Hello,

We sell learning toys and want to add a talking companion robot for a child's desk, for ages four to eight. The child asks it something, it fetches the answer over the home Wi-Fi, then speaks and shows it on a touch screen that is also its face. It doesn't need to drive about or move its limbs. We expect to sell 50,000 a year. It is a cheap product, so cost matters a great deal.

It should be a small figure with a head and a body, at most 135 mm high, 110 mm wide and 80 mm deep, and under 220 g. The picture should measure at least 50 mm corner to corner. We want a pale figure with deeper accents on head, neck and chest that don't wear off, in more than one colour later. No screws may show from the front.

It must play for 4 hours on a charge and charge from an ordinary USB-C cable, whose plug body can be up to 12.35 x 6.5 mm. One push by a child switches it on. It should hear and be heard at about a metre. It is used indoors, in dry rooms.

Children pull and press. Trim and head must stay on under a pull of 90 N. The face must take a push of 70 N, in its middle and at the edge of the head, and any button 100 N. The battery may be reached only with a tool, but our workshop must be able to change it without disturbing the screen. The toy has to pass EN 71-1.

It must stand on a board tilted by 15 degrees. We would also like it not to rock back when a child taps the screen with one finger, say at 1 N.

Please send us a proposal.

Kind regards

**Design reasoning**

**What the brief asks of a small, light figure**

Two groups of loads matter. The first is abuse: 90 N on trim and head, 70 N on the face, 100 N on a button. A push of 70 N at the head's edge, 43 mm off the neck's axis, twists the neck by 70 x 0.043 = 3 N m if the body is held. The second is the robot's own balance. At about 208 g it weighs 2 N, so a finger moves it easily.

**A face that sets the size of the head**

I take a 2.4 inch display, 60.3 x 42.7 mm outside, with a picture of 49 x 36.7 mm, or 61 mm corner to corner. A 2.8 inch module is some 69 mm long. It would end about 37 mm from the middle, where the touch panel's tail has to pass. The smaller one fits behind a panel of 80 x 61 mm, in a head 95 mm wide.

The panel is toughened smoked glass, 1.1 mm thick, with the touch film on its back. Tape of 0.5 mm and a ledge of 1 mm keep it 1.5 mm off the display. A 70 N push in the middle bends the glass by 0.155 x 70 x 39² / (70,000 x 1.1³) = 0.2 mm, so the display isn't touched.

The microphone listens through a 1.6 mm port low in the panel. A mesh, a moulded tube and a silicone boot lead the sound to the main board.

**Where to split head and body**

A head moulded as a bucket and closed by the face would need only one large shell. Its room is 91 mm wide and the opening for the panel 80 mm, so the core couldn't come out. I split the head in the upright plane through the neck's axis, at its widest section. Each half then pulls straight off its core, and the screws go in from behind, out of sight. The body splits in the same plane.

One pair of shells from crown to sole would save the neck joint. But then a new battery would mean opening the head as well. Head and body stay separate.

**Accents that can't be picked off**

Paint is one way to the deeper colour, but it scratches. I mould the accents in coloured ABS, so a second colour needs only other pellets. Ear caps, top button and collar lie across the seams, and their tabs are trapped in slotted ribs of both halves. No clip can let go.

A 90 N pull on an ear cap puts 45 N on each tab. If only 15 mm of the cap's 1.5 mm wall carried it, the stress would be 45 x 3 / (15 x 1.5² / 6) = 24 MPa, against some 40 for ABS. The chest inlay has a flange behind the wall, larger than its slit all round, and two melted pegs hold it home.

**A button for a push of 100 N**

The cap rests on a tactile switch of 2.6 N that closes at 0.25 mm. The robot's weight of 2 N doesn't close it. After 0.7 mm the cap's two tabs land on the ribs of the shells, before the switch goes solid. At 100 N each tab passes on about 50 N, or 50 / 6.4 mm² = 8 MPa on the rib's edge.

**A fixed neck with wires through it**

A hollow spigot of PC-ABS, 24 mm across, is screwed to the head's front shell by two flanges. Its wings lie in slotted rails of both head shells and take twist. It seats in the collar, where a key sets its angle and two screws from below hold it; a 90 N pull is 45 N each. Three tabs hold the collar in the body, and small ribs on them are crushed by 0.1 mm to take out the play. At 3 N m the two side tabs carry 3,000 / 51 = 59 N each.

A 12 mm bore passes the plug of the six-wire harness. Its supply wire carries 0.7 A, with crests estimated at 0.97 A, on contacts rated 1 A; the crests must be measured.

**Battery, speaker and socket in the body**

At a mean of 0.3 A the robot draws 3.7 x 0.3 = 1.1 W. Four hours need 1,200 mAh, which a flat lithium polymer cell of 50 x 30 x 8 mm, at 24 g, gives only when it is emptied fully. I take one 10 mm thick, with 1,500 mAh and 30 g. It is taped into a cradle on the base plate, with 1 mm free for swelling.

A round 40 mm speaker is too tall: base plate and collar shelf are 33 mm apart. A 40 x 20 mm racetrack type fits and faces a grille in the back. The charging board sits under it, its USB-C socket facing rearward in a recess of 12.8 x 7 mm meant for the largest plug.

**Feet for a tilt and a tap**

The centre of mass lies about 47 mm above the desk and 3 mm before the neck's axis. Two rubber strips run from the toes, 23 mm before the centre of mass, to 20 mm behind the axis, which alone would leave 23 mm of lever to the rear. A third pad under the heel's middle would reach some 5 mm further and raise the tap that rocks it to about 0.7 N, still short of 1 N. I leave it out.

Instead the back has a flat foot between its two lower screws, 36 mm wide and about 2.4 mm thick. It is moulded with the back and passes under the USB-C plug. A rubber pad under its end reaches 47 mm behind the axis. Two steel bars, 10 g together, are glued to the base plate beside the cell. Without them a tap at the top of the picture would lift the toes at 0.44 x 49.5 / 23 x 198 / 190 = 0.99 N.

**Processes for 50,000 a year**

All rigid plastic pieces are injection moulded. The shells have walls of 2.2 mm and ribs mostly of 1.1 mm, thin enough to limit sink marks. Ribs and bosses run fore and aft, the way the shells leave their moulds. The long bosses in the head are cored from the front, where the panel hides the holes. Tapes, foams and pads are die cut, and the boot is compression moulded. Display, touch panel, speaker, cell, switch and connectors are bought, as are the two steel bars and 26 thread-forming 2 mm screws in two lengths.

**Assembly and service**

The head is built in its front shell, lying on its face: panel, display, carrier, main board, spigot, button and ear caps. The front ear slots pinch their tabs, so the caps stand by themselves. No wire runs to the rear shell, which closes the head with four screws. The collar follows from below.

The head's collar slides into the body front, the loaded base plate comes from below, and the leads are plugged in. The back, with the speaker, goes on last with four screws. To change the cell, the workshop takes off the back by those four screws, unplugs the leads and takes off the base plate by two more, then peels the cell off its tape and lifts it out; the head stays shut.

**Check against the brief**

- Size: met. 119.7 mm high, just under 100 mm wide, about 68 mm deep; the foot that the tap calls for brings the depth to about 79 mm, within the 80 mm allowed.
- Mass under 220 g: not shown yet; the estimate is 208 g. The larger cell's extra 6 g, the foot's 2 g and the steel bars' 10 g make up 18 g of it. That is too near the limit for estimated masses, so it must be weighed; if it is over, the shells must be lightened, as the tap needs the bars.
- Picture: met, 61 mm.
- Accents, hidden screws, battery behind screws: met.
- USB-C plug: to be tested. The largest plug has 0.2 mm a side in its recess, but the base plate that carries the socket has 0.15 mm of play in the shells. If the plug binds, the recess must grow.
- One push to switch on: met in the middle of the cap by the switch's rating, 2.6 N over 0.25 mm; a push on the cap's edge is to be tested.
- Four hours: not shown. With 1,200 mAh, 1,200 / 300 = 4 h would leave no reserve, and the robot switches off at 3.5 V with some charge left. The cell of 1,500 mAh gives 1,500 / 300 = 5 h less that rest, which may be up to a fifth of the charge. That leaves 5 x 0.8 = 4 h, with nothing for the cell's ageing, so the mean current must come down, say by a dimmer backlight; the running time is to be tested.
- Pull of 90 N on trim and head: to be tested; the ear cap works out at 24 MPa.
- Push of 70 N: display clear by calculation; glass to be tested. At the head's edge the neck is the weak spot, with 3 N m on the key, wings and tabs. The key alone would see 3,000 / 11 / (1.7 x 2) = 80 MPa, twice ABS's 40, so it must be enlarged. Either push also bends the neck back by 70 x 0.04 = 2.8 N m, which is still to be worked out. To be tested first.
- Button at 100 N: to be tested, above all the thin wall where its tabs join. By the ear cap's sum it would see 50 x 2.65 / (7 x 1.5² / 6) = 50 MPa, more than ABS bears, so it must be thickened there.
- Tilt of 15 degrees: met by estimate. Toward the toes, the weakest way, atan(23 / 47) = 26 degrees; I count on 20, as the masses are estimates.
- Tap of 1 N: not sure yet. On the two strips alone, and at 190 g, the toes would lift at about 0.55 N in the middle of the screen and 0.44 N at the top of the picture. With the rear pad's end 47 mm behind the axis, a lever of 50 mm, they lift at 0.44 x 50 / 23 x 208 / 190 = 1.05 N at the top of the picture; that is close for estimated masses, so the tap is to be tested. If it falls short, the steel bars must grow, within the 220 g. A firmer tap needs the other hand.
- Hearing and speech at a metre, Wi-Fi and EN 71-1: to be tested.
- Cost: not costed; parts and moulds must be priced before release. Bought parts are standard sizes where possible.

design.py (build123d, millimetres) builds the pieces and their assembly, and ends with product, the parts list, where each made piece names the folder of its shop programs. Its other words: bodies: what moves as one, the first standing still; joins: how the copies of a body hold; joints: a tree, each at 0 in the pose drawn; holds_by: the pair that keeps a setting, or hand, or load; cables: drawn only; order: each copy with the way it comes from, and how far; show: about six seconds of the product at work; yearly: how many are made in a year; spec: the ratings, loads, sizes and flows of such a product. Part 1 of 2:

FILE: design.py
"""Kids' learning companion robot: a talking desk toy with a touch screen for a face.

Head and body are clamshells that part in the plane y = 0, through the neck's axis. Ear caps, top
button, key board and collar lie across that seam and are trapped in slotted ribs of both halves.
The front halves carry the works; each rear half goes on last, by four screws from behind.
"""

from functools import cache
from math import cos, hypot, pi, radians, sin, sqrt, tan

from build123d import *


FRONT, REAR = -1, 1  # the two sides of the seam
HANDS = (-1, 1)
UP, DOWN, FORE, AFT, LEFT, RIGHT = (0, 0, 1), (0, 0, -1), (0, -1, 0), (0, 1, 0), (-1, 0, 0), (1, 0, 0)

# Mouldings
WALL, THIN_WALL, RIB = 2.2, 1.5, 1.1
DRAFT, BOSS_DRAFT, RIB_DRAFT = 1.5, 1, 0.6
PLAY = 0.15  # a side, round trim in its window
SEAM_GAP = 0.2
LAP, LAP_SKIRT, LAP_PLAY = 1.5, 1.1, 0.1  # the front half's lip in the rear half's rebate
LAP_LEAD, SLOT_LEAD = 0.5, 0.6  # lead-in chamfers on the lips, and at the mouths of slots and bores
ROOT = 36  # ribs and bosses run this far from the seam, into the wall

# Thread-forming screws, 2 mm
SCREW_D, SCREW_HEAD_D, SCREW_HEAD_H = 2.0, 3.8, 1.66
SHORT_SCREW, LONG_SCREW = 6, 8
PILOT_D, CLEAR_D, WELL_D, BOSS_D, TUBE_D = 1.65, 2.2, 4.3, 4.1, 6.5
LEAD_IN = 0.3
LONG_PILOT, CORE_D = 10, 2.2  # a long boss is hollowed from its far end too, up to 1 from the pilot hole

# Head. An oval is (half width, top, bottom, height of the widest line, fullness above, fullness below).
HEAD_OVAL = (47.7, 118.6, 47.0, 77.5, 2.2, 2.85)
PANEL_OVAL = (39.9, 112.4, 51.4, 79.0, 2.3, 2.7)
FACE_Y, FACE_Z, FACE_TILT = -26, 82, 7
# Rows that steer the skin: y at the height FACE_Z, the share of the face's tilt, and the oval there.
HEAD_ROWS = {
    FRONT: [
        (0, 0, *HEAD_OVAL),
        (-7, 0.3, 47.4, 118.3, 47.2, 77.6, 2.2, 2.85),
        (-14, 0.55, 46.7, 117.7, 47.4, 77.8, 2.2, 2.85),
        (-20, 0.8, 45.7, 116.9, 47.6, 78.1, 2.25, 2.85),
        (-24.5, 1, 44.7, 116.1, 47.8, 78.4, 2.25, 2.85),
        (-26.6, 1, 43.8, 115.5, 48.1, 78.6, 2.3, 2.8),
        (-27.7, 1, 42.4, 114.5, 49.2, 78.8, 2.3, 2.75),
        (-27.3, 1, 40.9, 113.3, 50.5, 79.0, 2.3, 2.7),
        (-25.8, 1, 39.8, 112.3, 51.5, 79.0, 2.3, 2.7),
    ],
    REAR: [  # the back of the dome
        (0, 0, *HEAD_OVAL),
        (5, 0, 47.5, 118.3, 47.2, 77.5, 2.2, 2.85),
        (11, 0, 46.7, 117.0, 47.4, 77.5, 2.2, 2.85),
        (18, 0, 44.0, 114.0, 48.4, 77.5, 2.2, 2.8),
        (25, 0, 39.0, 108.8, 51.0, 77.5, 2.2, 2.65),
        (31, 0, 30.5, 101.0, 56.0, 77.5, 2.15, 2.45),
        (35, 0, 19.0, 92.0, 63.5, 77.5, 2.1, 2.2),
        (36.5, 0, 9.0, 84.5, 70.7, 77.5, 2.0, 2.0),
        (36.8, 0, 2.0, 79.0, 76.0, 77.5, 2.0, 2.0),
    ],
}

# Face, in layers from the panel's front inward
PANEL_T, TAPE_T, LEDGE_T, FACE_PLATE_T = 1.3, 0.5, 1.0, 2.0  # the panel: 1.1 of cover glass, and its touch film
PANEL_PLAY = 0.2
MIC_Z, MIC_PORT_D, TAPE_PORT_D = 55, 1.6, 4  # the tape seals all round the microphone's port and its mesh
MESH_D, MESH_T, MESH_RING_T = 3.2, 0.2, 0.1  # the mesh with its adhesive ring, on the panel's back
DISPLAY_DROP = 1  # its middle lies this far under the face's
LCD_W, LCD_H, LCD_T = 60.3, 42.7, 2.4  # 2.4 inch module, active area 49 x 36.7
LCD_X = 2.8  # driver and tail take up one short edge
WINDOW_W, WINDOW_H = 51, 39  # tape and ledge leave an air gap here: a push on the glass never reaches the display
TOUCH_SLOT_X, TOUCH_SLOT_W, TOUCH_SLOT_H = 34, 3, 5  # for the panel's tail, beside the module
BEZEL_WALL, BEZEL_CORE_Z = 1.2, (54, 99)  # between these heights the bezel is wide, and is cored out from behind
FOAM_T, FOAM_SQUEEZED = 2.0, 1.35  # cushion and speaker gasket
CUSHION_W, CUSHION_H, CUSHION_WEB = 59, 42, 3.5
RECESS_DEPTH = PANEL_T + TAPE_T
LCD_DEPTH, FACE_PLATE_DEPTH = RECESS_DEPTH + LEDGE_T, RECESS_DEPTH + FACE_PLATE_T

# Inside the head
HEAD_SCREWS = [(hand * 22, z) for hand in HANDS for z in (56.2, 105.4)]  # from the back of the dome
TIE_H = 12  # the rib from a long boss to the head's floor or crown
CARRIER_Y, CARRIER_Z, CARRIER_WINDOW = -14.5, 81, (36, 20)
CARRIER_SCREWS = [(hand * 15, z) for hand in HANDS for z in (56.4, 105.6)]
CARRIER_FRAME, LUG_D = (57, 40), 6
MAIN_BOARD_Y, MAIN_BOARD_W, MAIN_BOARD_H, BOARD_T = -7.5, 60, 40, 1.2  # the antenna overhangs its left edge, 15 from the display
MAIN_BOARD_HOLES = [(hand * 13, way * 16.5) for hand in HANDS for way in (-1, 1)]
MIC_TONGUE_W, MIC_TONGUE_PAST, SOUND_HOLE_D = 10, 2.5, 0.5
DUCT_D, DUCT_BORE, DUCT_END_Y = 4, 2, -11
BOOT_D, BOOT_BORE, BOOT_GRIP, BOOT_SQUEEZE = 6.4, 3.7, 2, 0.8  # stretched over the duct, and squeezed by the main board

# Ear caps
EAR_X, EAR_Z, EAR_TILT = 49.3, 83.9, 9
EAR_OVAL = (11.2, 14.3, -14.3, 0, 2.9, 2.7)
EAR_CROWN_R, EAR_EDGE_R = 42, 0.8
EAR_DEPTH, EAR_TAB_REACH, EAR_TAB_W, TAB_T, EAR_RIB_BACK, EAR_RIB_Y = 10, 15, 15, 2, 4, 11.6
EAR_RIBS = (-6, 0, 6)  # slotted ribs along each tab; the outer two keep the cap from rocking
EAR_NIP, EAR_LEAD = 0.04, 1  # a side: the front slots pinch their tab, so that the cap stands; the rear slots are funnels
SLOT_PLAY = 0.1  # a side, round a tab in its rib

# Top button
HEIGHT, BUTTON_W, BUTTON_L, BUTTON_CROWN_R, BUTTON_EDGE_R = 119.7, 17.8, 12, 60, 0.6
BUTTON_FOOT_Z, BUTTON_TAB_REACH, BUTTON_TAB_W, BUTTON_STEM_D = 112.5, 12, 7, 2.4
BUTTON_TRAVEL, BUTTON_LIFT = 0.7, 0.1  # room under and over the tabs: their slots stop the cap before the switch goes solid
RAIL_X, RAIL_FOOT_Z = 10.8, 103.6
KEY_BOARD_T, KEY_BOARD_W, KEY_BOARD_FORE, KEY_BOARD_AFT, KEY_BOARD_TABS = 1.6, 20, 7.5, 10.5, (25, 11)
SWITCH_W, SWITCH_BODY_H, SWITCH_H, PLUNGER_D = 6, 3, 4.3, 3.5  # 6 x 6 tactile switch
DOME_TRAVEL = 0.25  # the switch closes here, and its silicone plunger is then squeezed, by 0.45 at most

# Neck
COLLAR_D, COLLAR_TOP_Z, COLLAR_EDGE_R, COLLAR_WALL = 48, 47, 2.4, 2
COLLAR_FOOT_Z, COLLAR_TAB_REACH, COLLAR_TAB_W, COLLAR_TAB_T = 37.7, 26.5, 11, 1.8
COLLAR_HEEL_W = 26  # the third tab, behind, which keeps the head from nodding
CRUSH_D, CRUSH, HEEL_CRUSH_X = 1, 0.1, 6  # ribs on the tabs, which their slots crush by this much: the head sits tight
SPIGOT_D, SPIGOT_FOOT_Z, SPIGOT_TOP_Z, SPIGOT_WALL, WIRE_BORE = 24, 42.5, 51.3, 1.8, 12  # the bore passes the harness's plug
WING_SPAN, WING_ROOT_X, WING_W, WING_T, WING_Z = 31, 8.5, 14, 3, 50.2  # the spigot's wings key it against twist
WING_RAIL_X, WING_RAIL_T, WING_JAW = 14.4, 1.3, 2.5  # they lie in slotted rails of both shells' floors
NECK_SCREWS = [(hand * 9, 0) for hand in HANDS]
NECK_KEY_W, NECK_KEY_H = 2, 2
FLANGE_Y, FLANGE_T, FLANGE_W, FLANGE_TOP_Z = -7, 2, 7, 58.5  # the spigot's two upright flanges
FLANGE_SCREWS = [(hand * 9, 55.3) for hand in HANDS]

# Body. Rows that steer the skin: height, half width at the seam, depth of the chest, six (x, depth)
# from the chest through the crease and round the foreleg, and the depth and fullness of the back.
BODY_ROWS = [
    (0.9, 40.3, 17.8, 7.5, 17.3, 13.5, 14.5, 16.5, 13.5, 23.7, 28.0, 33.9, 30.3, 39.0, 21.0, 27.2, 2.2),
    (8.0, 41.8, 21.0, 8.5, 20.4, 15.0, 16.8, 17.8, 16.8, 24.5, 30.5, 34.5, 32.5, 39.8, 21.0, 29.0, 2.0),
    (16.0, 42.5, 24.0, 9.5, 23.2, 16.5, 19.0, 19.3, 19.0, 25.5, 30.0, 34.5, 31.3, 40.2, 20.5, 29.2, 2.0),
    (23.0, 42.2, 26.3, 10.0, 25.2, 18.8, 20.2, 21.5, 19.2, 26.5, 25.0, 34.0, 24.3, 39.9, 16.5, 29.2, 1.95),
    (29.0, 40.5, 27.4, 11.0, 26.2, 21.0, 20.3, 25.0, 16.0, 29.0, 16.8, 33.8, 15.2, 38.4, 10.5, 29.2, 1.9),
    (34.0, 36.9, 27.8, 11.0, 26.5, 21.3, 20.3, 26.8, 13.2, 29.2, 11.3, 32.6, 9.6, 35.5, 6.7, 29.4, 1.9),
    (38.5, 32.0, 27.8, 10.5, 26.5, 20.0, 21.0, 25.4, 14.4, 27.9, 10.4, 29.6, 8.0, 31.1, 5.5, 29.6, 2.0),
    (40.9, 29.0, 27.9, 10.0, 26.6, 19.0, 21.2, 24.0, 15.1, 26.3, 11.0, 27.6, 8.0, 28.5, 5.3, 29.6, 2.1),
    (42.0, 27.9, 27.9, 10.0, 26.6, 18.8, 21.2, 23.6, 15.2, 25.7, 11.1, 26.8, 8.0, 27.5, 5.2, 29.5, 2.15),
    (44.0, 27.4, 27.7, 9.8, 26.4, 18.5, 21.0, 23.2, 15.1, 25.3, 11.0, 26.3, 7.9, 27.0, 5.1, 28.9, 2.1),
    (47.0, 26.6, 27.3, 9.5, 26.0, 17.9, 20.7, 22.5, 14.9, 24.5, 10.8, 25.5, 7.8, 26.2, 5.0, 27.8, 2.0),
]
SOLE_Z, SOLE_R, SOLE_SWEEP = BODY_ROWS[0][0], 3.3, 65  # the rounded lower edge
FLANK_DRAFT = 2.5
RIM_Z, RIM_EDGE_R = 45.6, 0.5
NECKLINE = [(0, 40.2), (6, 41.0), (12, 42.7), (18, 44.7), (23, RIM_Z), (28, RIM_Z), (34, RIM_Z)]  # (x, z)
INLAY_TIP, INLAY_TIP_R, INLAY_TOP_Z, INLAY_BOTTOM_Z, INLAY_PROUD = (15.1, 32.5), 0.55, 31.2, 28.5, 0.15
INLAY_SEAT, INLAY_BACK, INLAY_PLAY = 2, 3.5, 0.1  # its flange lies between these depths under the chest
INLAY_FLANGE_W, INLAY_FLANGE_H, INLAY_FLANGE_Z = 34, 10.2, 29.2
INLAY_PEGS = [(hand * 5, 26.6) for hand in HANDS]
PEG_D, STAKE_Y, STAKE_D, STAKE_H = 2, -22.1, 3.4, 1

# Inside the body, its back and its underside
BODY_SCREWS, BODY_SCREW_Y = [(hand * 31, 29.3) for hand in HANDS], -4  # the back's tubes reach over the seam to short bosses in the shoulders
COLLAR_RAIL_X, COLLAR_RAIL_FOOT_Z = 25.4, 34.4
BASE_T, BASE_LAND, SOLE_RIM_Z = 2, 0.3, 4.5
TOE_SCREWS = [(hand * 32.5, 14) for hand in HANDS]  # through the base plate's lugs into the forelegs
HEEL_SCREWS = [(hand * 28.5, 8.2) for hand in HANDS]  # through the back into the base plate's blocks
LUG_Y, LUG_X, LUG_TOP_Z, HEEL_SCREW_Y, HEEL_BLOCK_L = -19, (28.4, 35.4), 17, 10, 8
SOLE_STOPS, SOLE_STOP_H = {FRONT: (29.6, -22), REAR: (22.5, 16.5)}, 3.6  # x and the tip's y of the ribs that the base plate bears on
SPEAKER_W, SPEAKER_H, SPEAKER_T, SPEAKER_Z, SPEAKER_SEAT_Y = 40, 20, 8, 24.3, 22
GASKET_WEB = 3
CUP_SCREWS = [(hand * 25.3, SPEAKER_Z) for hand in HANDS]
CUP_WIRE_X, CUP_WIRE_D = -14, 5
GRILLE_D, GRILLE_PITCH, GRILLE_ROWS = 1.8, 3.6, (7, 8, 7)
CELL_W, CELL_H, CELL_T, CELL_BACK_Y = 50, 30, 10, -0.3  # 103048 pouch, with 2 more at one end for its protection circuit
CELL_TAPE_W, CELL_TAPE_H, CELL_TAPE_T = 44, 24, 1
CRADLE_WALL, CRADLE_TOP_Z, CRADLE_LOW_Z, CRADLE_PLAY = 1.7, 30.5, 20, 1  # play at each end, and in front for swelling
CRADLE_FRONT_W, CRADLE_CORNER_X = 16, 22
CHARGE_BOARD_Z, CHARGE_BOARD_EDGE = 7.5, [(21, 3), (21, 20.5), (14, 24.2), (5.5, 25.6)]
CHARGE_BOARD_HOLES = [(hand * 17.5, 14) for hand in HANDS]
CHARGE_BOARD_PROPS = [(hand * 7.5, 5) for hand in HANDS]
USB_W, USB_H, USB_L, USB_MOUTH_Y = 8.94, 3.16, 6.8, 26.85  # USB Type-C receptacle, mouth 8.34 x 2.56
USB_OPENING, USB_PLUG_RECESS, USB_RECESS_Y = (9.5, 3.7), (12.8, 7, 0.8), 27  # a plug's body is 12.35 x 6.5 at most, and stops 0.45 off the mouth
RESET_X, RESET_RISE, RESET_HOLE_D = -9.5, 0.7, 1.6  # the side switch's knob, over the board

# Foot pads: a strip under each side that follows the sole from the toe to its very rear edge, against a tap on the screen
PAD_X, PAD_W, PAD_T, PAD_PLAY = 29.6, 12.5, 1, 0.1
PAD_HEEL_R, PAD_CORNER_R = 0.5, 3

# Against a tap on the screen, too: a flat foot behind the back, under the USB plug, and two steel bars on the base plate
REAR_FOOT_W, REAR_FOOT_T, REAR_FOOT_Z, REAR_FOOT_R = 36, 2.6, 2.3, 5
REAR_FOOT_FROM_Y, REAR_FOOT_END_Y = 20, 47.6  # it starts inside the room, which cuts it off at the wall
REAR_PAD_W, REAR_PAD_L, REAR_PAD_END_Y = 30, 8, 47
STEEL_BAR, STEEL_BAR_X, STEEL_BAR_Y = (5, 16, 8), 33, -9.8  # low enough for the toe screws to pass over

# Sockets, in their boards' coordinates
SH_PITCH, SH_T, SH_H, SH_MATED_H, SH_MOUTH = 1, 2.9, 4.25, 6.3, 3.2  # JST SH
PH_W, PH_T, PH_H, PH_MATED_H, PH_MOUTH = 7.9, 4.5, 6, 8, 4.8  # JST PH, three ways
PLUG_GRIP = 0.04  # a plug's friction lock
TAIL_PITCH, TAIL_T, TAIL_SOCKET_L, TAIL_SOCKET_H = 0.5, 0.3, 5.6, 2  # Hirose FH12
DISPLAY_WAYS, TOUCH_WAYS = 14, 6
HEAD_HARNESS_AT, KEY_LEAD_AT, TAIL_AT, TOUCH_AT = (0, -11), (0, 15), (-26.3, 2.2), (-26.3, -9.3)
KEY_SOCKET_AT = (0, 7.3)
BODY_HARNESS_AT, SPEAKER_LEAD_AT, CELL_LEAD_AT = (0, 6.6), (-14, 6.6), (14.5, 6.6)

FACE = Plane((0, FACE_Y, FACE_Z), x_dir=(1, 0, 0), z_dir=(0, -cos(radians(FACE_TILT)), sin(radians(FACE_TILT))))
DISPLAY = FACE.location * Pos(LCD_X, -DISPLAY_DROP, -LCD_DEPTH)
EAR = Plane((EAR_X, 0, EAR_Z), x_dir=AFT, z_dir=(cos(radians(EAR_TILT)), 0, sin(radians(EAR_TILT))))
EARS = [EAR.location, Rot(0, 0, 180) * EAR.location]
MAIN_BOARD = Plane((0, MAIN_BOARD_Y, CARRIER_Z), x_dir=(-1, 0, 0), z_dir=AFT).location
KEY_BOARD_Z = BUTTON_FOOT_Z - SWITCH_H - KEY_BOARD_T
KEY_BOARD = Pos(0, 0, KEY_BOARD_Z)
KEY_SOCKET = KEY_BOARD * Pos(KEY_SOCKET_AT[0], KEY_SOCKET_AT[1] - SH_H / 2, KEY_BOARD_T + SH_T / 2) * Rot(-90, 0, 0)
CHARGE_BOARD = Pos(0, 0, CHARGE_BOARD_Z)
COLLAR_SLOT_H = COLLAR_TAB_T + 2 * SLOT_PLAY
PEG_TAIL = STAKE_H * (STAKE_D / PEG_D) ** 2
BASE_TOP_Z = SOLE_Z + BASE_T
USB_Z = CHARGE_BOARD_Z + BOARD_T + USB_H / 2
SPEAKER_Y = SPEAKER_SEAT_Y - FOAM_SQUEEZED
CUP_Y = SPEAKER_Y - SPEAKER_T
TOUCH_SLOT_Z = CARRIER_Z + TOUCH_AT[1]
CELL_Z = BASE_TOP_Z + CELL_H / 2
CRADLE_FRONT_Y = CELL_BACK_Y - CELL_T - CRADLE_PLAY - CRADLE_WALL / 2  # the middle of that wall
LUG_T = CRADLE_WALL - 2 * (TOE_SCREWS[0][1] - BASE_TOP_Z) * tan(radians(RIB_DRAFT))  # where the screws pass
ON_SEAM = Align.CENTER, Align.MIN
STANDING = Align.CENTER, Align.CENTER, Align.MIN
HANGING = Align.CENTER, Align.CENTER, Align.MAX


# ---------------------------------------------------------------- shared shapes


def slope(degrees):
    return tan(radians(degrees))


def across(y):
    """The upright plane at y; sketches on it are in (x, z), and its normal points forward."""
    return Plane.XZ.offset(-y)


def level(z):
    return Plane.XY.offset(z)


def steered(rows, t):
    """The row at t on the cubic B-spline that the rows steer; it starts on the first and ends on the last."""
    rows = [[2 * a - b for a, b in zip(rows[0], rows[1])], *rows, [2 * a - b for a, b in zip(rows[-1], rows[-2])]]
    if t < 0:
        return [a + t * (b - a) for a, b in zip(rows[1], rows[2])]
    k = min(int(t), len(rows) - 4)
    f = t - k
    weights = ((1 - f) ** 3, 3 * f**3 - 6 * f**2 + 4, -3 * f**3 + 3 * f**2 + 3 * f + 1, f**3)
    return [sum(w * v for w, v in zip(weights, column)) / 6 for column in zip(*rows[k : k + 4])]


def spline(points, closed=False):
    return Edge.make_spline(points, periodic=closed, parameters=list(range(len(points) + closed)))


def shut(points):
    """A spline through the points, closed by a straight line."""
    return Wire([spline(points), Edge.make_line(points[-1], points[0])])


def superellipse(angle, fullness):
    c, s = cos(angle), sin(angle)
    r = (abs(c) ** fullness + abs(s) ** fullness) ** (-1 / fullness)
    return r * c, r * s


def oval(sizes, grown=0.0, count=32):
    """Points (across, up) round an oval, from its bottom."""
    half, top, bottom, widest, above, below = sizes
    points = []
    for k in range(count):
        angle = 2 * pi * (k / count - 0.25)
        high, fullness = (top - widest, above) if sin(angle) > 0 else (widest - bottom, below)
        u, v = superellipse(angle, fullness)
        points.append(((half + grown) * u, widest + (high + grown) * v))
    return points


def ring(points):
    return Face(Wire([spline(points, closed=True)]))


def pin(start, way, length, d, draft=0.0):
    """A round boss or hole that widens by its draft as it runs from start along way."""
    plane = Plane(start, z_dir=way)
    return Solid.make_cone(d / 2, d / 2 + length * slope(draft), length, plane) if draft else Solid.make_cylinder(d / 2, length, plane)


def pilot(start, way, depth):
    """The hole for a thread-forming screw, with its lead-in."""
    return pin(start, way, depth, PILOT_D, -RIB_DRAFT).fuse(pin(start, way, 2 * LEAD_IN, PILOT_D + 2 * LEAD_IN, -45))


def block(plane, w, h, length, draft=RIB_DRAFT):
    """A rib or slot of w x h on the plane that widens by its draft along the plane's normal."""
    more = 2 * length * slope(draft)
    return Solid.make_loft([Wire.make_rect(w, h, plane), Wire.make_rect(w + more, h + more, plane.offset(length))], ruled=True)


def rib(side, x, z, w, h, tip):
    """A rib of a shell, w x h about (x, z) at its tip, that runs from y = tip into the wall of that side."""
    return block(Plane((x, tip, z), x_dir=(1, 0, 0), z_dir=(0, side, 0)), w, h, ROOT - side * tip)


def boss(side, x, z, tip, d=BOSS_D, draft=BOSS_DRAFT):
    return pin((x, tip, z), (0, side, 0), ROOT - side * tip, d, draft)


def cored_boss(side, x, z, tip):
    """A screw boss whose pilot hole runs right down to the wall, so that it leaves no sink mark outside."""
    return boss(side, x, z, tip, draft=RIB_DRAFT) - pilot((x, tip, z), (0, side, 0), ROOT)


def well(x, z, y):
    """The well and hole for a screw that goes in from behind, through the end of a tube at y."""
    return [pin((x, y + THIN_WALL, z), AFT, ROOT - y - THIN_WALL, WELL_D, RIB_DRAFT), pin((x, y, z), AFT, THIN_WALL, CLEAR_D)]


def flared(plane, w, h, long, lead):
    """A drafted slot, w x h at its end on the plane, whose mouth lies long further on and is chamfered by lead."""
    mouth = h + 2 * (long - lead) * slope(RIB_DRAFT)
    rows = ((0, h), (long - lead, mouth), (long + 0.2, mouth + 2 * (lead + 0.2)), (long + 4 * LAP, mouth + 2 * (lead + 0.2)))
    return Solid.make_loft([Wire.make_rect(w, high, plane.offset(at)) for at, high in rows], ruled=True)


def slot(side, x, z0, z1, depth, w=3):
    """The slot for a tab in a rib at x: z0 to z1 high at its end, which lies depth from the seam. The ribs of both halves end with the lip."""
    plane = Plane((x, side * depth, (z0 + z1) / 2), x_dir=(1, 0, 0), z_dir=(0, -side, 0))
    return flared(plane, w, z1 - z0, depth - side * LAP, SLOT_LEAD)


def lap_rows(side):
    """y and inset from the skin of the front half's chamfered lip, or of the rebate that it enters in the rear half."""
    if side == REAR:
        return [(-SEAM_GAP / 2, LAP_SKIRT), (LAP, LAP_SKIRT)]
    return [(-SEAM_GAP / 2, LAP_SKIRT + LAP_PLAY), (LAP - LAP_LEAD, LAP_SKIRT + LAP_PLAY), (LAP, LAP_SKIRT + LAP_PLAY + LAP_LEAD)]


def seam_hole(side, w, long, z0, z1):
    """One half's share of the upright hole for a round or oval piece on the seam; it runs straight on through the lip."""
    with BuildPart() as hole:
        with BuildSketch(level(z0)):
            Circle(w / 2 + PLAY) if w == long else Ellipse(w / 2 + PLAY, long / 2 + PLAY)
            if side == FRONT:
                Rectangle(w + 2 * PLAY, 2 * LAP, align=ON_SEAM)
        extrude(amount=z1 - z0)
    return hole.part


def seam_plane(side):
    """Where the outer wall of that half ends; the normal points into the half."""
    return Plane((0, side * SEAM_GAP / 2, 0), z_dir=(0, side, 0))


# ---------------------------------------------------------------- head


def on_face(points, depth, share=1.0, y=FACE_Y):
    """Points (x, z) carried along y on to the tilted plane that lies depth behind the panel's front."""
    return [(x, y + depth / cos(radians(FACE_TILT)) + share * slope(FACE_TILT) * (z - FACE_Z), z) for x, z in points]


def face_plate():
    """What closes the head's front behind the panel; it leaves a groove behind the bezel on each side."""
    wide = HEAD_OVAL[0]
    with BuildPart() as plate:
        with BuildSketch(across(-ROOT)):
            add(ring(oval(PANEL_OVAL, PANEL_PLAY + BEZEL_WALL)))
            for z0, z1 in ((HEAD_OVAL[2], BEZEL_CORE_Z[0]), (BEZEL_CORE_Z[1], HEAD_OVAL[1])):
                with Locations((0, z0)):
                    Rectangle(2 * wide, z1 - z0, align=ON_SEAM)
        extrude(amount=-ROOT)
        split(bisect_by=FACE.offset(-FACE_PLATE_DEPTH))
    return plate.part


@cache
def head_skin(side, wall=0.0):
    """The solid half of the head on that side, or with wall its room. Both run on past the seam."""
    rows = HEAD_ROWS[side]
    half, top, bottom = HEAD_OVAL[:3]
    middle, high = (top + bottom) / 2, (top - bottom) / 2
    deep = 1 - wall / rows[-1][0] if side == REAR else 1
    last = 13 if wall and side == FRONT else 3 * (len(rows) - 1)
    sections = []
    for k in range(-1, last + 1):
        y, share, *sizes = steered(rows, k / 3 if k >= 0 else -0.4)
        points = [(x * (1 - wall / half), middle + (z - middle) * (1 - wall / high)) for x, z in oval(sizes)]
        sections.append(ring(on_face(points, 0, share, y * deep)))
    with BuildPart() as skin:
        loft(sections)
        if wall and side == FRONT:
            split(bisect_by=FACE.offset(-RECESS_DEPTH), keep=Keep.BOTTOM)
            add(face_plate(), mode=Mode.SUBTRACT)
    return skin.part


@cache
def head_lap(side):
    """The front half's lip, or the rebate that it enters in the rear half."""
    with BuildPart() as lap:
        loft([ring([(x, y, z) for x, z in oval(HEAD_OVAL, -inset)]) for y, inset in lap_rows(side)], ruled=True)
    return lap.part


def ear_prism(grown, z0, z1):
    """The ear cap's drafted outline, from z0 to z1 over its crown."""
    heights = [z0 + (z1 - z0) * k / 4 for k in range(5)]
    return Solid.make_loft([Wire([spline([(u, v, z) for u, v in oval(EAR_OVAL, grown - (z + 2) * slope(DRAFT))], True)]) for z in heights])


def ear_slot(side, hand):
    """The slot for that half's tab of an ear cap."""
    way, depth = side * hand, EAR_TAB_REACH + PLAY
    plane = Plane((way * depth, 0, TAB_T / 2 - EAR_DEPTH), x_dir=(0, 1, 0), z_dir=(-way, 0, 0))
    play, lead = (-EAR_NIP, SLOT_LEAD) if side == FRONT else (SLOT_PLAY, EAR_LEAD)
    return EARS[hand < 0] * flared(plane, EAR_TAB_W, TAB_T + 2 * play, depth - EAR_RIB_Y, lead)


@cache
def head_room(side):
    """The hollow of a head shell, less its ribs and bosses."""
    ear_backs = [EAR.from_local_coords((0, up, -EAR_DEPTH)) for up in EAR_RIBS]
    tip, wing_top = 2 * LAP * -side, WING_Z + WING_T
    rail_top = wing_top + WING_JAW if side == REAR else WING_Z + SPIGOT_WALL  # in front the rail is only notched
    with BuildPart() as ribs:
        for hand in HANDS:
            add(rib(side, hand * RAIL_X, (RAIL_FOOT_Z + HEIGHT) / 2, RIB, HEIGHT - RAIL_FOOT_Z, tip))
            add(rib(side, hand * WING_RAIL_X, (HEAD_OVAL[2] + rail_top) / 2, WING_RAIL_T, rail_top - HEAD_OVAL[2], tip))
            add([rib(side, hand * (back.X + EAR_DEPTH - EAR_RIB_BACK), back.Z, 2 * EAR_DEPTH, RIB, side * EAR_RIB_Y) for back in ear_backs])
        if side == FRONT:
            for spots, end, tie_end in ((HEAD_SCREWS, tip, -LAP), (FLANGE_SCREWS, FLANGE_Y, FLANGE_Y - 2)):
                for x, z in spots:
                    add([boss(side, x, z, end, draft=RIB_DRAFT), rib(side, x, z + (TIE_H if z > FACE_Z else -TIE_H) / 2, RIB, TIE_H, tie_end)])
            add([boss(side, x, z, CARRIER_Y) for x, z in CARRIER_SCREWS])
            add(boss(side, 0, MIC_Z, DUCT_END_Y, DUCT_D, RIB_DRAFT))
        else:
            add([boss(side, x, z, tip, TUBE_D, RIB_DRAFT) for x, z in HEAD_SCREWS])
        # slots for the button's tabs, the key board, the spigot's wings and the ear caps' tabs
        for hand in HANDS:
            add(slot(side, hand * RAIL_X, BUTTON_FOOT_Z - BUTTON_TRAVEL, BUTTON_FOOT_Z + TAB_T + BUTTON_LIFT, BUTTON_TAB_W / 2 + PLAY), mode=Mode.SUBTRACT)
            add(slot(side, hand * RAIL_X, KEY_BOARD_Z, KEY_BOARD_Z + KEY_BOARD_T + 2 * SLOT_PLAY, KEY_BOARD_TABS[1] / 2 + PLAY), mode=Mode.SUBTRACT)
            add(slot(side, hand * WING_RAIL_X, WING_Z - SLOT_PLAY, wing_top + SLOT_PLAY, WING_W / 2 + SLOT_PLAY), mode=Mode.SUBTRACT)
            add(ear_slot(side, hand), mode=Mode.SUBTRACT)
    with BuildPart() as room:
        add(head_skin(side, WALL))
        add(ribs.part, mode=Mode.SUBTRACT)
    return room.part


def face_opening(x, z, w, h, depth):
    """The flat outline of a window of w x h about (x, z), at that depth of the face."""
    corners = [(x + u * w / 2, z + v * h / 2 * cos(radians(FACE_TILT))) for u, v in ((-1, -1), (1, -1), (1, 1), (-1, 1))]
    return Face(Wire.make_polygon(on_face(corners, depth)))


def display_pocket():
    """The picture's window, the slot for the panel's tail, and behind them the module's pocket with its lead-in."""
    z, w, h = DISPLAY.position.Z, LCD_W + 2 * PANEL_PLAY, LCD_H + 2 * PANEL_PLAY
    with BuildPart() as pocket:
        for sizes in ((0, z, WINDOW_W, WINDOW_H), (TOUCH_SLOT_X, TOUCH_SLOT_Z, TOUCH_SLOT_W, TOUCH_SLOT_H)):
            extrude(face_opening(*sizes, PANEL_T), amount=TAPE_T + FACE_PLATE_T + 0.2, dir=AFT)
        rows = ((0, LCD_DEPTH), (0, FACE_PLATE_DEPTH - LEAD_IN), (2 * LEAD_IN, FACE_PLATE_DEPTH + LEAD_IN))
        loft([face_opening(LCD_X, z, w + 2 * more, h + 2 * more, depth) for more, depth in rows], ruled=True)
    return pocket.part


@cache
def head_windows(side):
    """What passes through a head shell's wall, and opens toward the seam: ears, button and neck."""
    return [
        *[ear * ear_prism(PLAY, -EAR_DEPTH - SLOT_PLAY, 2) for ear in EARS],
        seam_hole(side, BUTTON_W, BUTTON_L, BUTTON_FOOT_Z, HEIGHT),
        seam_hole(side, SPIGOT_D, SPIGOT_D, SPIGOT_FOOT_Z, SPIGOT_TOP_Z + SLOT_PLAY),
    ]


@cache
def head_holes(side):
    """Pilot holes, the microphone's duct and the display's pocket, all entered from inside."""
    if side == REAR:
        return []
    return [
        *[pilot((x, y, z), FORE, LONG_PILOT) for spots, y in ((HEAD_SCREWS, LAP), (FLANGE_SCREWS, FLANGE_Y)) for x, z in spots],
        *[pilot((x, CARRIER_Y, z), FORE, 5.3 if z > FACE_Z else 11) for x, z in CARRIER_SCREWS],
        pin((0, DUCT_END_Y, MIC_Z), FORE, 17, DUCT_BORE + 0.2, -RIB_DRAFT),
        display_pocket(),
    ]


@cache
def head_recesses(side):
    """What is sunk into a head shell from outside: the panel's recess, and under it the cores of the long bosses; the screw wells behind."""
    with BuildPart() as recesses:
        if side == FRONT:
            extrude(ring(on_face(oval(PANEL_OVAL, PANEL_PLAY), RECESS_DEPTH)), amount=5, dir=FORE)
            for spots, end in ((HEAD_SCREWS, LAP), (FLANGE_SCREWS, FLANGE_Y)):
                y = end - LONG_PILOT - 1
                add([pin((x, y, z), FORE, ROOT + y, CORE_D, RIB_DRAFT) for x, z in spots])
        else:
            add([hole for x, z in HEAD_SCREWS for hole in well(x, z, LAP)])
    return recesses.part


def head_shell(side):
    with BuildPart() as shell:
        add(head_skin(side))
        split(bisect_by=seam_plane(side))
        add(head_lap(side), mode=Mode.ADD if side == FRONT else Mode.SUBTRACT)
        add(head_room(side), mode=Mode.SUBTRACT)
        add(head_windows(side) + head_holes(side), mode=Mode.SUBTRACT)
        add(head_recesses(side), mode=Mode.SUBTRACT)
    return shell.part


def make_head_front():
    return head_shell(FRONT)


def make_head_rear():
    return head_shell(REAR)


def in_face(x, z, depth):
    """Where a line along y through (x, z) meets that depth of the face, in the face's own coordinates."""
    point = FACE.to_local_coords(Vector(on_face([(x, z)], depth)[0]))
    return point.X, point.Y


def make_face_panel():  # the touch panel itself: smoked cover glass and the sensor film laminated to its back, drawn as one
    with BuildPart() as panel:
        with BuildSketch():
            add(ring([in_face(x, z, PANEL_T / 2) for x, z in oval(PANEL_OVAL)]))
            with Locations(in_face(0, MIC_Z, PANEL_T / 2)):
                Circle(MIC_PORT_D / 2, mode=Mode.SUBTRACT)
        extrude(amount=PANEL_T)
    return panel.part


def make_acoustic_mesh():  # damps the microphone's duct at its mouth and keeps dust out of it
    with BuildPart() as mesh:
        Cylinder(MESH_D / 2, MESH_T, align=HANGING)
        Cylinder(MIC_PORT_D / 2, MESH_RING_T, align=HANGING, mode=Mode.SUBTRACT)
    return mesh.part


def make_panel_tape():
    with BuildPart() as tape:
        with BuildSketch():
            add(ring([in_face(x, z, PANEL_T) for x, z in oval(PANEL_OVAL, -0.1)]))
            with Locations((0, -DISPLAY_DROP)):
                RectangleRounded(WINDOW_W, WINDOW_H, 1, mode=Mode.SUBTRACT)
            with Locations(in_face(TOUCH_SLOT_X, TOUCH_SLOT_Z, PANEL_T)):
                RectangleRounded(TOUCH_SLOT_W, TOUCH_SLOT_H, 0.5, mode=Mode.SUBTRACT)
            with Locations(in_face(0, MIC_Z, PANEL_T)):
                Circle(TAPE_PORT_D / 2, mode=Mode.SUBTRACT)
        extrude(amount=TAPE_T)
    return tape.part


def make_display():
    with BuildPart() as display:
        Box(LCD_W, LCD_H, LCD_T, align=HANGING)
    return display.part


def make_display_cushion():
    with BuildPart() as cushion:
        with BuildSketch():
            RectangleRounded(CUSHION_W, CUSHION_H, 2)
            RectangleRounded(CUSHION_W - 2 * CUSHION_WEB, CUSHION_H - 2 * CUSHION_WEB, 1, mode=Mode.SUBTRACT)
        extrude(amount=FOAM_T)
    return cushion.part


def make_carrier():  # presses the display into its pocket and bears the main board
    (w, h), middle = CARRIER_FRAME, (LCD_X, CARRIER_Z - 0.7)
    bosses = [(u, CARRIER_Z + v) for u, v in MAIN_BOARD_HOLES]
    with BuildPart() as carrier:
        with BuildSketch(across(CARRIER_Y)):
            with Locations(middle):
                RectangleRounded(w + 0.3, h + 0.3, 2.5)
        extrude(amount=10, taper=1)
        with BuildSketch(across(CARRIER_Y - 10)):
            with Locations(middle):
                RectangleRounded(w - 2.4, h - 2.4, 1.5)
        extrude(amount=-10, taper=1, mode=Mode.SUBTRACT)
        split(bisect_by=FACE.offset(-LCD_DEPTH - LCD_T - FOAM_SQUEEZED), keep=Keep.BOTTOM)
        with BuildSketch(across(CARRIER_Y)):
            with Locations(middle):
                RectangleRounded(w + 2, h + 2, 3)
                RectangleRounded(*CARRIER_WINDOW, 3, mode=Mode.SUBTRACT)
            for x, z in CARRIER_SCREWS:
                with Locations((x, z)):
                    Circle(LUG_D / 2)
                    Rectangle(LUG_D, LUG_D, align=(Align.CENTER, Align.MAX if z > CARRIER_Z else Align.MIN))
                    Circle(CLEAR_D / 2, mode=Mode.SUBTRACT)
        extrude(amount=-THIN_WALL)
        add([pin((x, MAIN_BOARD_Y, z), FORE, MAIN_BOARD_Y - CARRIER_Y, BOSS_D, RIB_DRAFT) for x, z in bosses])
        add([pilot((x, MAIN_BOARD_Y, z), FORE, SHORT_SCREW) for x, z in bosses], mode=Mode.SUBTRACT)
    return carrier.part


def make_microphone_boot():  # seals the duct to the board's sound hole
    with BuildPart() as boot:
        Cylinder(BOOT_D / 2, BOOT_GRIP + MAIN_BOARD_Y - DUCT_END_Y + BOOT_SQUEEZE, align=STANDING)
        Cylinder(BOOT_BORE / 2, BOOT_GRIP, align=STANDING, mode=Mode.SUBTRACT)
        Hole(DUCT_BORE / 2)
    return boot.part


def make_main_board():
    with BuildPart() as board:
        with BuildSketch() as outline:
            Rectangle(MAIN_BOARD_W, MAIN_BOARD_H)
            Rectangle(MIC_TONGUE_W, CARRIER_Z - MIC_Z + MIC_TONGUE_PAST, align=(Align.CENTER, Align.MAX))
            fillet(outline.vertices(), 1.5)
            with Locations(*MAIN_BOARD_HOLES):
                Circle(CLEAR_D / 2, mode=Mode.SUBTRACT)
            with Locations((0, MIC_Z - CARRIER_Z)):
                Circle(SOUND_HOLE_D / 2, mode=Mode.SUBTRACT)
        extrude(amount=BOARD_T)
    return board.part


def make_key_board():
    with BuildPart() as board:
        with BuildSketch() as outline:
            with Locations((0, -KEY_BOARD_FORE)):
                Rectangle(KEY_BOARD_W, KEY_BOARD_FORE + KEY_BOARD_AFT, align=ON_SEAM)
            Rectangle(*KEY_BOARD_TABS)
            fillet(outline.vertices(), 0.6)
        extrude(amount=KEY_BOARD_T)
    return board.part


def ear_hollow(wall):
    with BuildPart() as hollow:
        add(ear_prism(-wall, -EAR_DEPTH - 1, 1))
        with Locations((0, 0, -EAR_CROWN_R)):
            Sphere(EAR_CROWN_R - wall, rotation=(90, 0, 0), mode=Mode.INTERSECT)
    return hollow.part


def make_ear_cap():
    with BuildPart() as cap:
        add(ear_prism(0, -EAR_DEPTH, 1))
        with Locations((0, 0, -EAR_CROWN_R)):
            Sphere(EAR_CROWN_R, rotation=(90, 0, 0), mode=Mode.INTERSECT)
        fillet(cap.faces().filter_by(GeomType.SPHERE).edges(), EAR_EDGE_R)
        with BuildSketch(level(-EAR_DEPTH)):
            RectangleRounded(2 * EAR_TAB_REACH, EAR_TAB_W, 1)
        extrude(amount=TAB_T)
        add(ear_hollow(THIN_WALL), mode=Mode.SUBTRACT)
    return cap.part


def button_prism(inset, high):
    """The top button's drafted oval, less inset, from its foot up."""
    with BuildPart() as prism:
        for z in (0, high):
            with BuildSketch(level(z)):
                Ellipse(BUTTON_W / 2 - inset - z * slope(1), BUTTON_L / 2 - inset - z * slope(1))
        loft(ruled=True)
    return prism.part


def make_top_button():
    high = HEIGHT - BUTTON_FOOT_Z
    with BuildPart() as button:
        add(button_prism(0, high + 1))
        with Locations((0, 0, high - BUTTON_CROWN_R)):
            Sphere(BUTTON_CROWN_R, rotation=(90, 0, 0), mode=Mode.INTERSECT)
        fillet(button.faces().filter_by(GeomType.SPHERE).edges(), BUTTON_EDGE_R)
        with BuildSketch():
            RectangleRounded(2 * BUTTON_TAB_REACH, BUTTON_TAB_W, 0.5)
        extrude(amount=TAB_T)
        add(button_prism(THIN_WALL, high - 1.8), mode=Mode.SUBTRACT)
        # the stem bears on the switch, and slides on to it by its chamfer
        add([pin((0, 0, 0), UP, LEAD_IN, BUTTON_STEM_D - 2 * LEAD_IN, 45), pin((0, 0, LEAD_IN), UP, high - THIN_WALL - LEAD_IN, BUTTON_STEM_D, RIB_DRAFT)])
    return button.part


def make_switch_body():
    with BuildPart() as body:
        Box(SWITCH_W, SWITCH_W, SWITCH_BODY_H, align=STANDING)
        with Locations((0, 0, SWITCH_BODY_H)):
            Hole(PLUNGER_D / 2 + 0.05, 2)
    return body.part


def make_switch_plunger():
    with BuildPart() as plunger:
        with Locations((0, 0, SWITCH_H)):
            Cylinder(PLUNGER_D / 2, SWITCH_H - SWITCH_BODY_H + 2 - DOME_TRAVEL, align=HANGING)
    return plunger.part


# ---------------------------------------------------------------- neck


def flange_holes():
    return [pin((x, FLANGE_Y - 1, z), AFT, FLANGE_T + 2, CLEAR_D) for x, z in FLANGE_SCREWS]


def wire_bore(top, deep):
    """The harness's way down through a floor at that height, with a lead-in for its plug."""
    return [pin((0, 0, top), DOWN, deep, WIRE_BORE), pin((0, 0, top - SLOT_LEAD), UP, SLOT_LEAD, WIRE_BORE, 45)]


def make_neck_spigot(holes=True):
    long = SPIGOT_TOP_Z - SPIGOT_FOOT_Z
    with BuildPart() as spigot:
        add(pin((0, 0, SPIGOT_TOP_Z), DOWN, long, SPIGOT_D, -RIB_DRAFT))
        chamfer(spigot.edges().sort_by(Axis.Z)[0], LEAD_IN)
        add(pin((0, 0, SPIGOT_FOOT_Z), UP, long - SPIGOT_WALL, SPIGOT_D - 2 * SPIGOT_WALL, -RIB_DRAFT), mode=Mode.SUBTRACT)
        add([pin((x, y, SPIGOT_FOOT_Z), UP, long - 1, BOSS_D, RIB_DRAFT) for x, y in NECK_SCREWS])
        add([pilot((x, y, SPIGOT_FOOT_Z), UP, LONG_SCREW - 0.7) for x, y in NECK_SCREWS], mode=Mode.SUBTRACT)
        with BuildSketch(level(WING_Z)):
            RectangleRounded(WING_SPAN, WING_W, 0.5)
        extrude(amount=SPIGOT_WALL)
        with BuildSketch(level(WING_Z)):
            RectangleRounded(WING_SPAN, WING_W, 0.5)
            Rectangle(2 * WING_ROOT_X, WING_W, mode=Mode.SUBTRACT)
        extrude(amount=WING_T)
        add(wire_bore(WING_Z + SPIGOT_WALL, 2 * SPIGOT_WALL), mode=Mode.SUBTRACT)
        with Locations((0, SPIGOT_D / 2 - 1, SPIGOT_FOOT_Z)):
            Box(NECK_KEY_W + 0.2, 4, NECK_KEY_H + 0.3, align=STANDING, mode=Mode.SUBTRACT)
        # the flanges that are screwed to the front shell, each with a gusset
        high = FLANGE_TOP_Z - SPIGOT_TOP_Z
        for hand, (x, _) in zip(HANDS, FLANGE_SCREWS):
            add(block(Plane((x, FLANGE_Y + FLANGE_T / 2, SPIGOT_TOP_Z)), FLANGE_W, FLANGE_T + 0.1, high, -RIB_DRAFT))
            with BuildPart():
                add(block(Plane((x + hand * (FLANGE_W / 2 - 0.8), FLANGE_Y + 4.5, SPIGOT_TOP_Z)), RIB + 0.1, 7, high, -RIB_DRAFT))
                split(bisect_by=Plane((0, FLANGE_Y + 8, SPIGOT_TOP_Z + 1.2), z_dir=(0, -1, -1.2)))
        if holes:
            add(flange_holes(), mode=Mode.SUBTRACT)
    return spigot.part


def make_collar():
    high = COLLAR_TOP_Z - COLLAR_FOOT_Z
    with BuildPart() as collar:
        add(pin((0, 0, COLLAR_FOOT_Z), UP, high, COLLAR_D, -1))
        fillet(collar.edges().sort_by(Axis.Z)[-1], COLLAR_EDGE_R)
        with BuildSketch(level(COLLAR_FOOT_Z)):
            Circle(COLLAR_TAB_REACH)
            Rectangle(COLLAR_HEEL_W, COLLAR_D, align=ON_SEAM, mode=Mode.INTERSECT)
            RectangleRounded(2 * COLLAR_TAB_REACH, COLLAR_TAB_W, 0.8)
        extrude(amount=COLLAR_TAB_T)
        crush_z = COLLAR_FOOT_Z + COLLAR_SLOT_H + CRUSH - CRUSH_D / 2
        for hand in HANDS:
            add(pin((hand * COLLAR_RAIL_X, 0.5 - COLLAR_TAB_W / 2, crush_z), AFT, COLLAR_TAB_W - 1, CRUSH_D))
            add(pin((hand * HEEL_CRUSH_X, COLLAR_TAB_REACH - 1, crush_z), FORE, 3, CRUSH_D))
        add(pin((0, 0, COLLAR_FOOT_Z), UP, high - COLLAR_WALL, COLLAR_D - 2 * COLLAR_WALL, -1), mode=Mode.SUBTRACT)
        # the spigot's socket, with its key
        add(pin((0, 0, SPIGOT_FOOT_Z - COLLAR_WALL), UP, COLLAR_TOP_Z - SPIGOT_FOOT_Z + 0.5, SPIGOT_D + 2 * SPIGOT_WALL, 1))
        add(pin((0, 0, SPIGOT_FOOT_Z), UP, high, SPIGOT_D, RIB_DRAFT), mode=Mode.SUBTRACT)
        add(pin((0, 0, COLLAR_TOP_Z - LEAD_IN), UP, LEAD_IN, SPIGOT_D, 45), mode=Mode.SUBTRACT)
        with Locations((0, SPIGOT_D / 2 - 0.5, SPIGOT_FOOT_Z)):
            Box(NECK_KEY_W, 3, NECK_KEY_H, align=STANDING)
        add(wire_bore(SPIGOT_FOOT_Z, COLLAR_WALL), mode=Mode.SUBTRACT)
        with Locations((0, 0, SPIGOT_FOOT_Z)):
            with Locations(*NECK_SCREWS):
                Hole(CLEAR_D / 2)
    return collar.part


# ---------------------------------------------------------------- body


def body_point(side, t, u):
    """The point of the body's skin at row t, a share u of the way round from the left seam to the right."""
    z, half, chest, *leg, back, fullness = steered(BODY_ROWS, t)
    lean = slope(FLANK_DRAFT)
    if side == REAR:
        c, s = superellipse(pi * (1 - u), fullness)
        return Vector((half - lean * back * s) * c, back * s, z)
    near = 0.42 * leg[-1]
    right = [*zip(leg[::2], leg[1::2]), (half - lean * near, near), (half, 0), (half + lean * near, -near)]
    x, depth = steered([*[(-x, d) for x, d in right[::-1]], (0, chest), *right], 1 + 16 * u)
    return Vector(x, -depth, z)


def body_inset(side, t, u, wall, foot_z=SOLE_Z, more=0.0):
    """That point moved level inward, by a wall, by the rounding above foot_z and by more."""
    point, step = body_point(side, t, u), 1e-4
    normal = (body_point(side, t, u + step) - point).cross(body_point(side, t + step, u) - point).normalized() * -side
    flat = hypot(normal.X, normal.Y)
    low = min(max(foot_z + SOLE_R * sin(radians(SOLE_SWEEP)) - point.Z, 0), SOLE_R)
    return point - Vector(normal.X, normal.Y) / flat * (wall / flat + SOLE_R - sqrt(SOLE_R**2 - low**2) + more)


@cache
def body_skin(side, wall=0.0):
    """The solid half of the body on that side, or with wall its room. Both run on past the seam."""
    first, last, count = 0.55 if wall else 0, len(BODY_ROWS) - 1, 36
    foot_z = steered(BODY_ROWS, first)[0]
    rows = [first + (last - first) * (k / count) ** 1.4 for k in range(count + 1)]
    reach = 2 if side == FRONT else 1
    sections = [shut([body_inset(side, t, k / 32, wall, foot_z) for k in range(-reach, 33 + reach)]) for t in rows]
    neckline = [*[(-x, z) for x, z in NECKLINE[:0:-1]], *NECKLINE]
    top = [steered(neckline, k / 2) for k in range(2 * len(neckline) - 1)]
    fall = slope(DRAFT)
    edge = [Vector(x, -side * 10, (z if side == FRONT else RIM_Z) - wall + 10 * fall) for x, z in top]
    corners = [edge[-1], edge[-1] + Vector(0, 0, 10), edge[0] + Vector(0, 0, 10), edge[0]]
    rim = spline(edge) if side == FRONT else Edge.make_line(edge[0], edge[-1])
    with BuildPart() as skin:
        add(Solid.make_loft(sections))
        add(Solid.extrude(Face(Wire([rim, *Wire.make_polygon(corners, close=False).edges()])), Vector(0, side, -fall) * 50), mode=Mode.SUBTRACT)
        if not wall:
            fillet(max(skin.edges().filter_by(lambda e: e.center().Z > NECKLINE[0][1] - 2), key=lambda e: side * e.center().Y), RIM_EDGE_R)
    return skin.part


@cache
def body_lap(side):
    """The front half's lip, or the rebate that it enters in the rear half."""
    rows, outlines = lap_rows(side), []
    for y, inset in rows:
        flank = [body_inset(FRONT, 0.25 * k, 1, inset) for k in range(2, 41)]
        right, left = ([Vector(hand * p.X, y, p.Z) for p in flank] for hand in (1, -1))
        outlines.append(Face(Wire([spline(right), Edge.make_line(right[-1], left[-1]), spline(left), Edge.make_line(left[0], right[0])])))
    skirt = rows[0][1]
    with BuildPart() as lap:
        loft(outlines, ruled=True)
        for z, way in ((RIM_Z - skirt, -1), (SOLE_RIM_Z + skirt - 0.5, 1)):
            split(bisect_by=Plane((0, 0, z), z_dir=(0, 0, way)))
            if side == FRONT:
                split(bisect_by=Plane((0, LAP - LAP_LEAD, z), z_dir=(0, -1, way)))
    return lap.part


def base_outline(z, inset):
    """The drafted outline of the base plate's opening at z, less inset."""
    more = BASE_LAND + inset + (z - SOLE_Z) * slope(1)
    halves = [[body_inset(side, 0, k / 32, 0, more=more) for k in range(1, 32)] for side in (FRONT, REAR)]
    seam_x = body_inset(FRONT, 0, 1, 0, more=more).X
    return Wire([spline([(-seam_x, 0, z), *[(p.X, p.Y, z) for p in half], (seam_x, 0, z)]) for half in halves])


def base_prism(inset, top, lead=0.0):
    """That outline from the sole up to top, where it is chamfered by lead."""
    return Solid.make_loft([base_outline(z, inset + lead * (z == top)) for z in sorted({SOLE_Z, top - lead, top})], ruled=True)

def sole_stops(side):
    """Two thin ribs that the base plate bears on, each with a ramp that rides up on to it."""
    x, tip = SOLE_STOPS[side]
    with BuildPart() as stops:
        add([rib(side, hand * x, BASE_TOP_Z + SOLE_STOP_H / 2 - 0.5, RIB, SOLE_STOP_H + 1, tip) for hand in HANDS])
        split(bisect_by=level(BASE_TOP_Z))
        split(bisect_by=Plane((0, tip, BASE_TOP_Z + 1), z_dir=(0, side, 1)))
    return stops.part


def racetrack(y, grown):
    """The speaker's outline, grown, as a face at y."""
    with BuildSketch(across(y)) as outline:
        with Locations((0, SPEAKER_Z)):
            SlotOverall(SPEAKER_W + 2 * grown, SPEAKER_H + 2 * grown)
    return outline.sketch


def heel_lead():
    """The lead-in between the two shelves, which end round the collar."""
    r, low, high = COLLAR_D / 2 + PLAY + SLOT_LEAD, COLLAR_FOOT_Z, COLLAR_FOOT_Z + COLLAR_SLOT_H
    with BuildPart() as lead:
        with BuildSketch(Plane.XZ):
            Polygon((r - 1, low - 1), (r, low), (r, high), (r - 1, high + 1), align=None)
        revolve(axis=Axis.Z)
        split(bisect_by=across(COLLAR_D / 3), keep=Keep.BOTTOM)
    return lead.part


@cache
def body_room(side):
    """The hollow of a body shell with the base plate's opening, less its ribs and bosses."""
    with BuildPart() as ribs:
        for x in (-COLLAR_RAIL_X, COLLAR_RAIL_X):
            add(rib(side, x, (COLLAR_RAIL_FOOT_Z + RIM_Z) / 2, RIB, RIM_Z - COLLAR_RAIL_FOOT_Z, 2 * LAP * -side))
            add(slot(side, x, COLLAR_FOOT_Z, COLLAR_FOOT_Z + COLLAR_SLOT_H, COLLAR_TAB_W / 2 + SLOT_PLAY), mode=Mode.SUBTRACT)
        add(sole_stops(side))
        if side == FRONT:
            add([cored_boss(side, x, z, y) for spots, y in ((BODY_SCREWS, BODY_SCREW_Y), (TOE_SCREWS, LUG_Y - LUG_T / 2)) for x, z in spots])
            add(inlay_pegs())
            add(rib(side, 0, COLLAR_FOOT_Z - THIN_WALL / 2, COLLAR_HEEL_W + 2, THIN_WALL, -COLLAR_D / 3))  # stiffens the neckline
        else:
            add([boss(side, x, z, y, TUBE_D, RIB_DRAFT) for spots, y in ((BODY_SCREWS, BODY_SCREW_Y), (HEEL_SCREWS, HEEL_SCREW_Y)) for x, z in spots])
            # two shelves hold the collar's heel, and a pad that runs into the speaker's seat backs the USB plug's recess
            add(rib(side, 0, COLLAR_FOOT_Z + COLLAR_SLOT_H / 2, COLLAR_HEEL_W + 2, COLLAR_SLOT_H + 2 * THIN_WALL, COLLAR_D / 3))
            add(slot(side, 0, COLLAR_FOOT_Z, COLLAR_FOOT_Z + COLLAR_SLOT_H, COLLAR_TAB_REACH + 1.5, COLLAR_HEEL_W + 4), mode=Mode.SUBTRACT)
            add(heel_lead(), mode=Mode.SUBTRACT)
            add(rib(side, 0, USB_Z, USB_PLUG_RECESS[0] + 2 * RIB, USB_PLUG_RECESS[1] + 2 * THIN_WALL, USB_RECESS_Y - RIB))
            add([cored_boss(side, x, z, CUP_Y) for x, z in CUP_SCREWS])
            with BuildPart():
                loft([racetrack(SPEAKER_SEAT_Y, -0.7), racetrack(SPEAKER_SEAT_Y + 10, -0.5)])
                loft([racetrack(SPEAKER_SEAT_Y, -2.1), racetrack(SPEAKER_SEAT_Y + 10, -2.3)], mode=Mode.SUBTRACT)
    with BuildPart() as room:
        add(body_skin(side, WALL))
        add(base_prism(0, 9))
        add(ribs.part, mode=Mode.SUBTRACT)
    return room.part


@cache
def body_windows(side):
    """The collar's hole; in front it leaves a ledge under the collar's rim."""
    low, inside = COLLAR_FOOT_Z - THIN_WALL - 0.3, COLLAR_D - 2 * COLLAR_WALL - 1
    if side == REAR:
        return [seam_hole(side, COLLAR_D, COLLAR_D, low, RIM_Z + 2)]
    return [seam_hole(side, COLLAR_D, COLLAR_D, COLLAR_FOOT_Z, RIM_Z + 2), seam_hole(side, inside, inside, low, COLLAR_FOOT_Z + 1)]


@cache
def body_holes(side):
    """The inlay's seat, which is entered from the seam."""
    if side == REAR:
        return []
    with BuildPart() as seat:
        add(inlay_flange(PLAY))
        add(chest(INLAY_SEAT - 0.03), mode=Mode.INTERSECT)
        add(inlay_pegs(), mode=Mode.SUBTRACT)
    return [seat.part]


def inlay_prism(grown):
    """The crescent's outline, grown, drawn through the chest along y."""
    (x, z), r = INLAY_TIP, INLAY_TIP_R + grown
    upper, outer, lower = [(x + r * cos(radians(a)), z + r * sin(radians(a))) for a in (104, 20, -65)]
    left = lambda p: (-p[0], p[1])
    with BuildPart() as prism:
        with BuildSketch(across(-ROOT)):
            with BuildLine():
                ThreePointArc(left(upper), (0, INLAY_TOP_Z + grown), upper)
                ThreePointArc(upper, outer, lower)
                ThreePointArc(lower, (0, INLAY_BOTTOM_Z - grown), left(lower))
                ThreePointArc(left(lower), left(outer), left(upper))
            make_face()
        extrude(amount=-ROOT / 2)
    return prism.part


def inlay_flange(grown):
    """The outline of the flange that keeps the inlay behind the chest's wall, grown, drawn along y."""
    with BuildPart() as prism:
        with BuildSketch(across(-ROOT)):
            with Locations((0, INLAY_FLANGE_Z)):
                RectangleRounded(INLAY_FLANGE_W + 2 * grown, INLAY_FLANGE_H + 2 * grown, 2 + grown)
        extrude(amount=-ROOT / 2)
    return prism.part


def inlay_pegs():
    """The chest's two pegs, as moulded."""
    return [boss(FRONT, x, z, STAKE_Y + PEG_TAIL, PEG_D, RIB_DRAFT) for x, z in INLAY_PEGS]


def peg_seats():
    return [pin((x, STAKE_Y, z), FORE, 1.35, BOSS_D) for x, z in INLAY_PEGS]


def peg_holes():
    return [pin((x, STAKE_Y, z), FORE, 3, PEG_D + 2 * PLAY) for x, z in INLAY_PEGS]


def chest(sunk):
    return Pos(0, sunk, 0) * body_skin(FRONT)


@cache
def body_recesses(side):
    """What is sunk into a body shell from outside: the inlay's slit in front; grille, ports and screw wells behind."""
    with BuildPart() as recesses:
        if side == FRONT:
            add(inlay_prism(INLAY_PLAY))
            add(chest(INLAY_BACK), mode=Mode.SUBTRACT)
        else:
            with BuildSketch(across(ROOT)):
                for k, count in enumerate(GRILLE_ROWS):
                    with Locations((0, SPEAKER_Z + (k - 1) * GRILLE_PITCH * sin(pi / 3))):
                        with GridLocations(GRILLE_PITCH, 0, count, 1):
                            Circle(GRILLE_D / 2)
                with Locations((0, USB_Z)):
                    RectangleRounded(*USB_OPENING, 1.3)
                with Locations((RESET_X, CHARGE_BOARD_Z + BOARD_T + RESET_RISE)):
                    Circle(RESET_HOLE_D / 2)
            extrude(amount=ROOT - SPEAKER_SEAT_Y - 1)
            with BuildSketch(across(ROOT)):
                with Locations((0, USB_Z)):
                    RectangleRounded(*USB_PLUG_RECESS)
            extrude(amount=ROOT - USB_RECESS_Y)
            add([hole for spots, y in ((BODY_SCREWS, BODY_SCREW_Y), (HEEL_SCREWS, HEEL_SCREW_Y)) for x, z in spots for hole in well(x, z, y)])
    return recesses.part


def tube_noses():
    """What the back's two upper screw tubes stand out of its rebate."""
    return [pin((x, BODY_SCREW_Y, z), AFT, 2 * LAP - BODY_SCREW_Y, TUBE_D, RIB_DRAFT) for x, z in BODY_SCREWS]
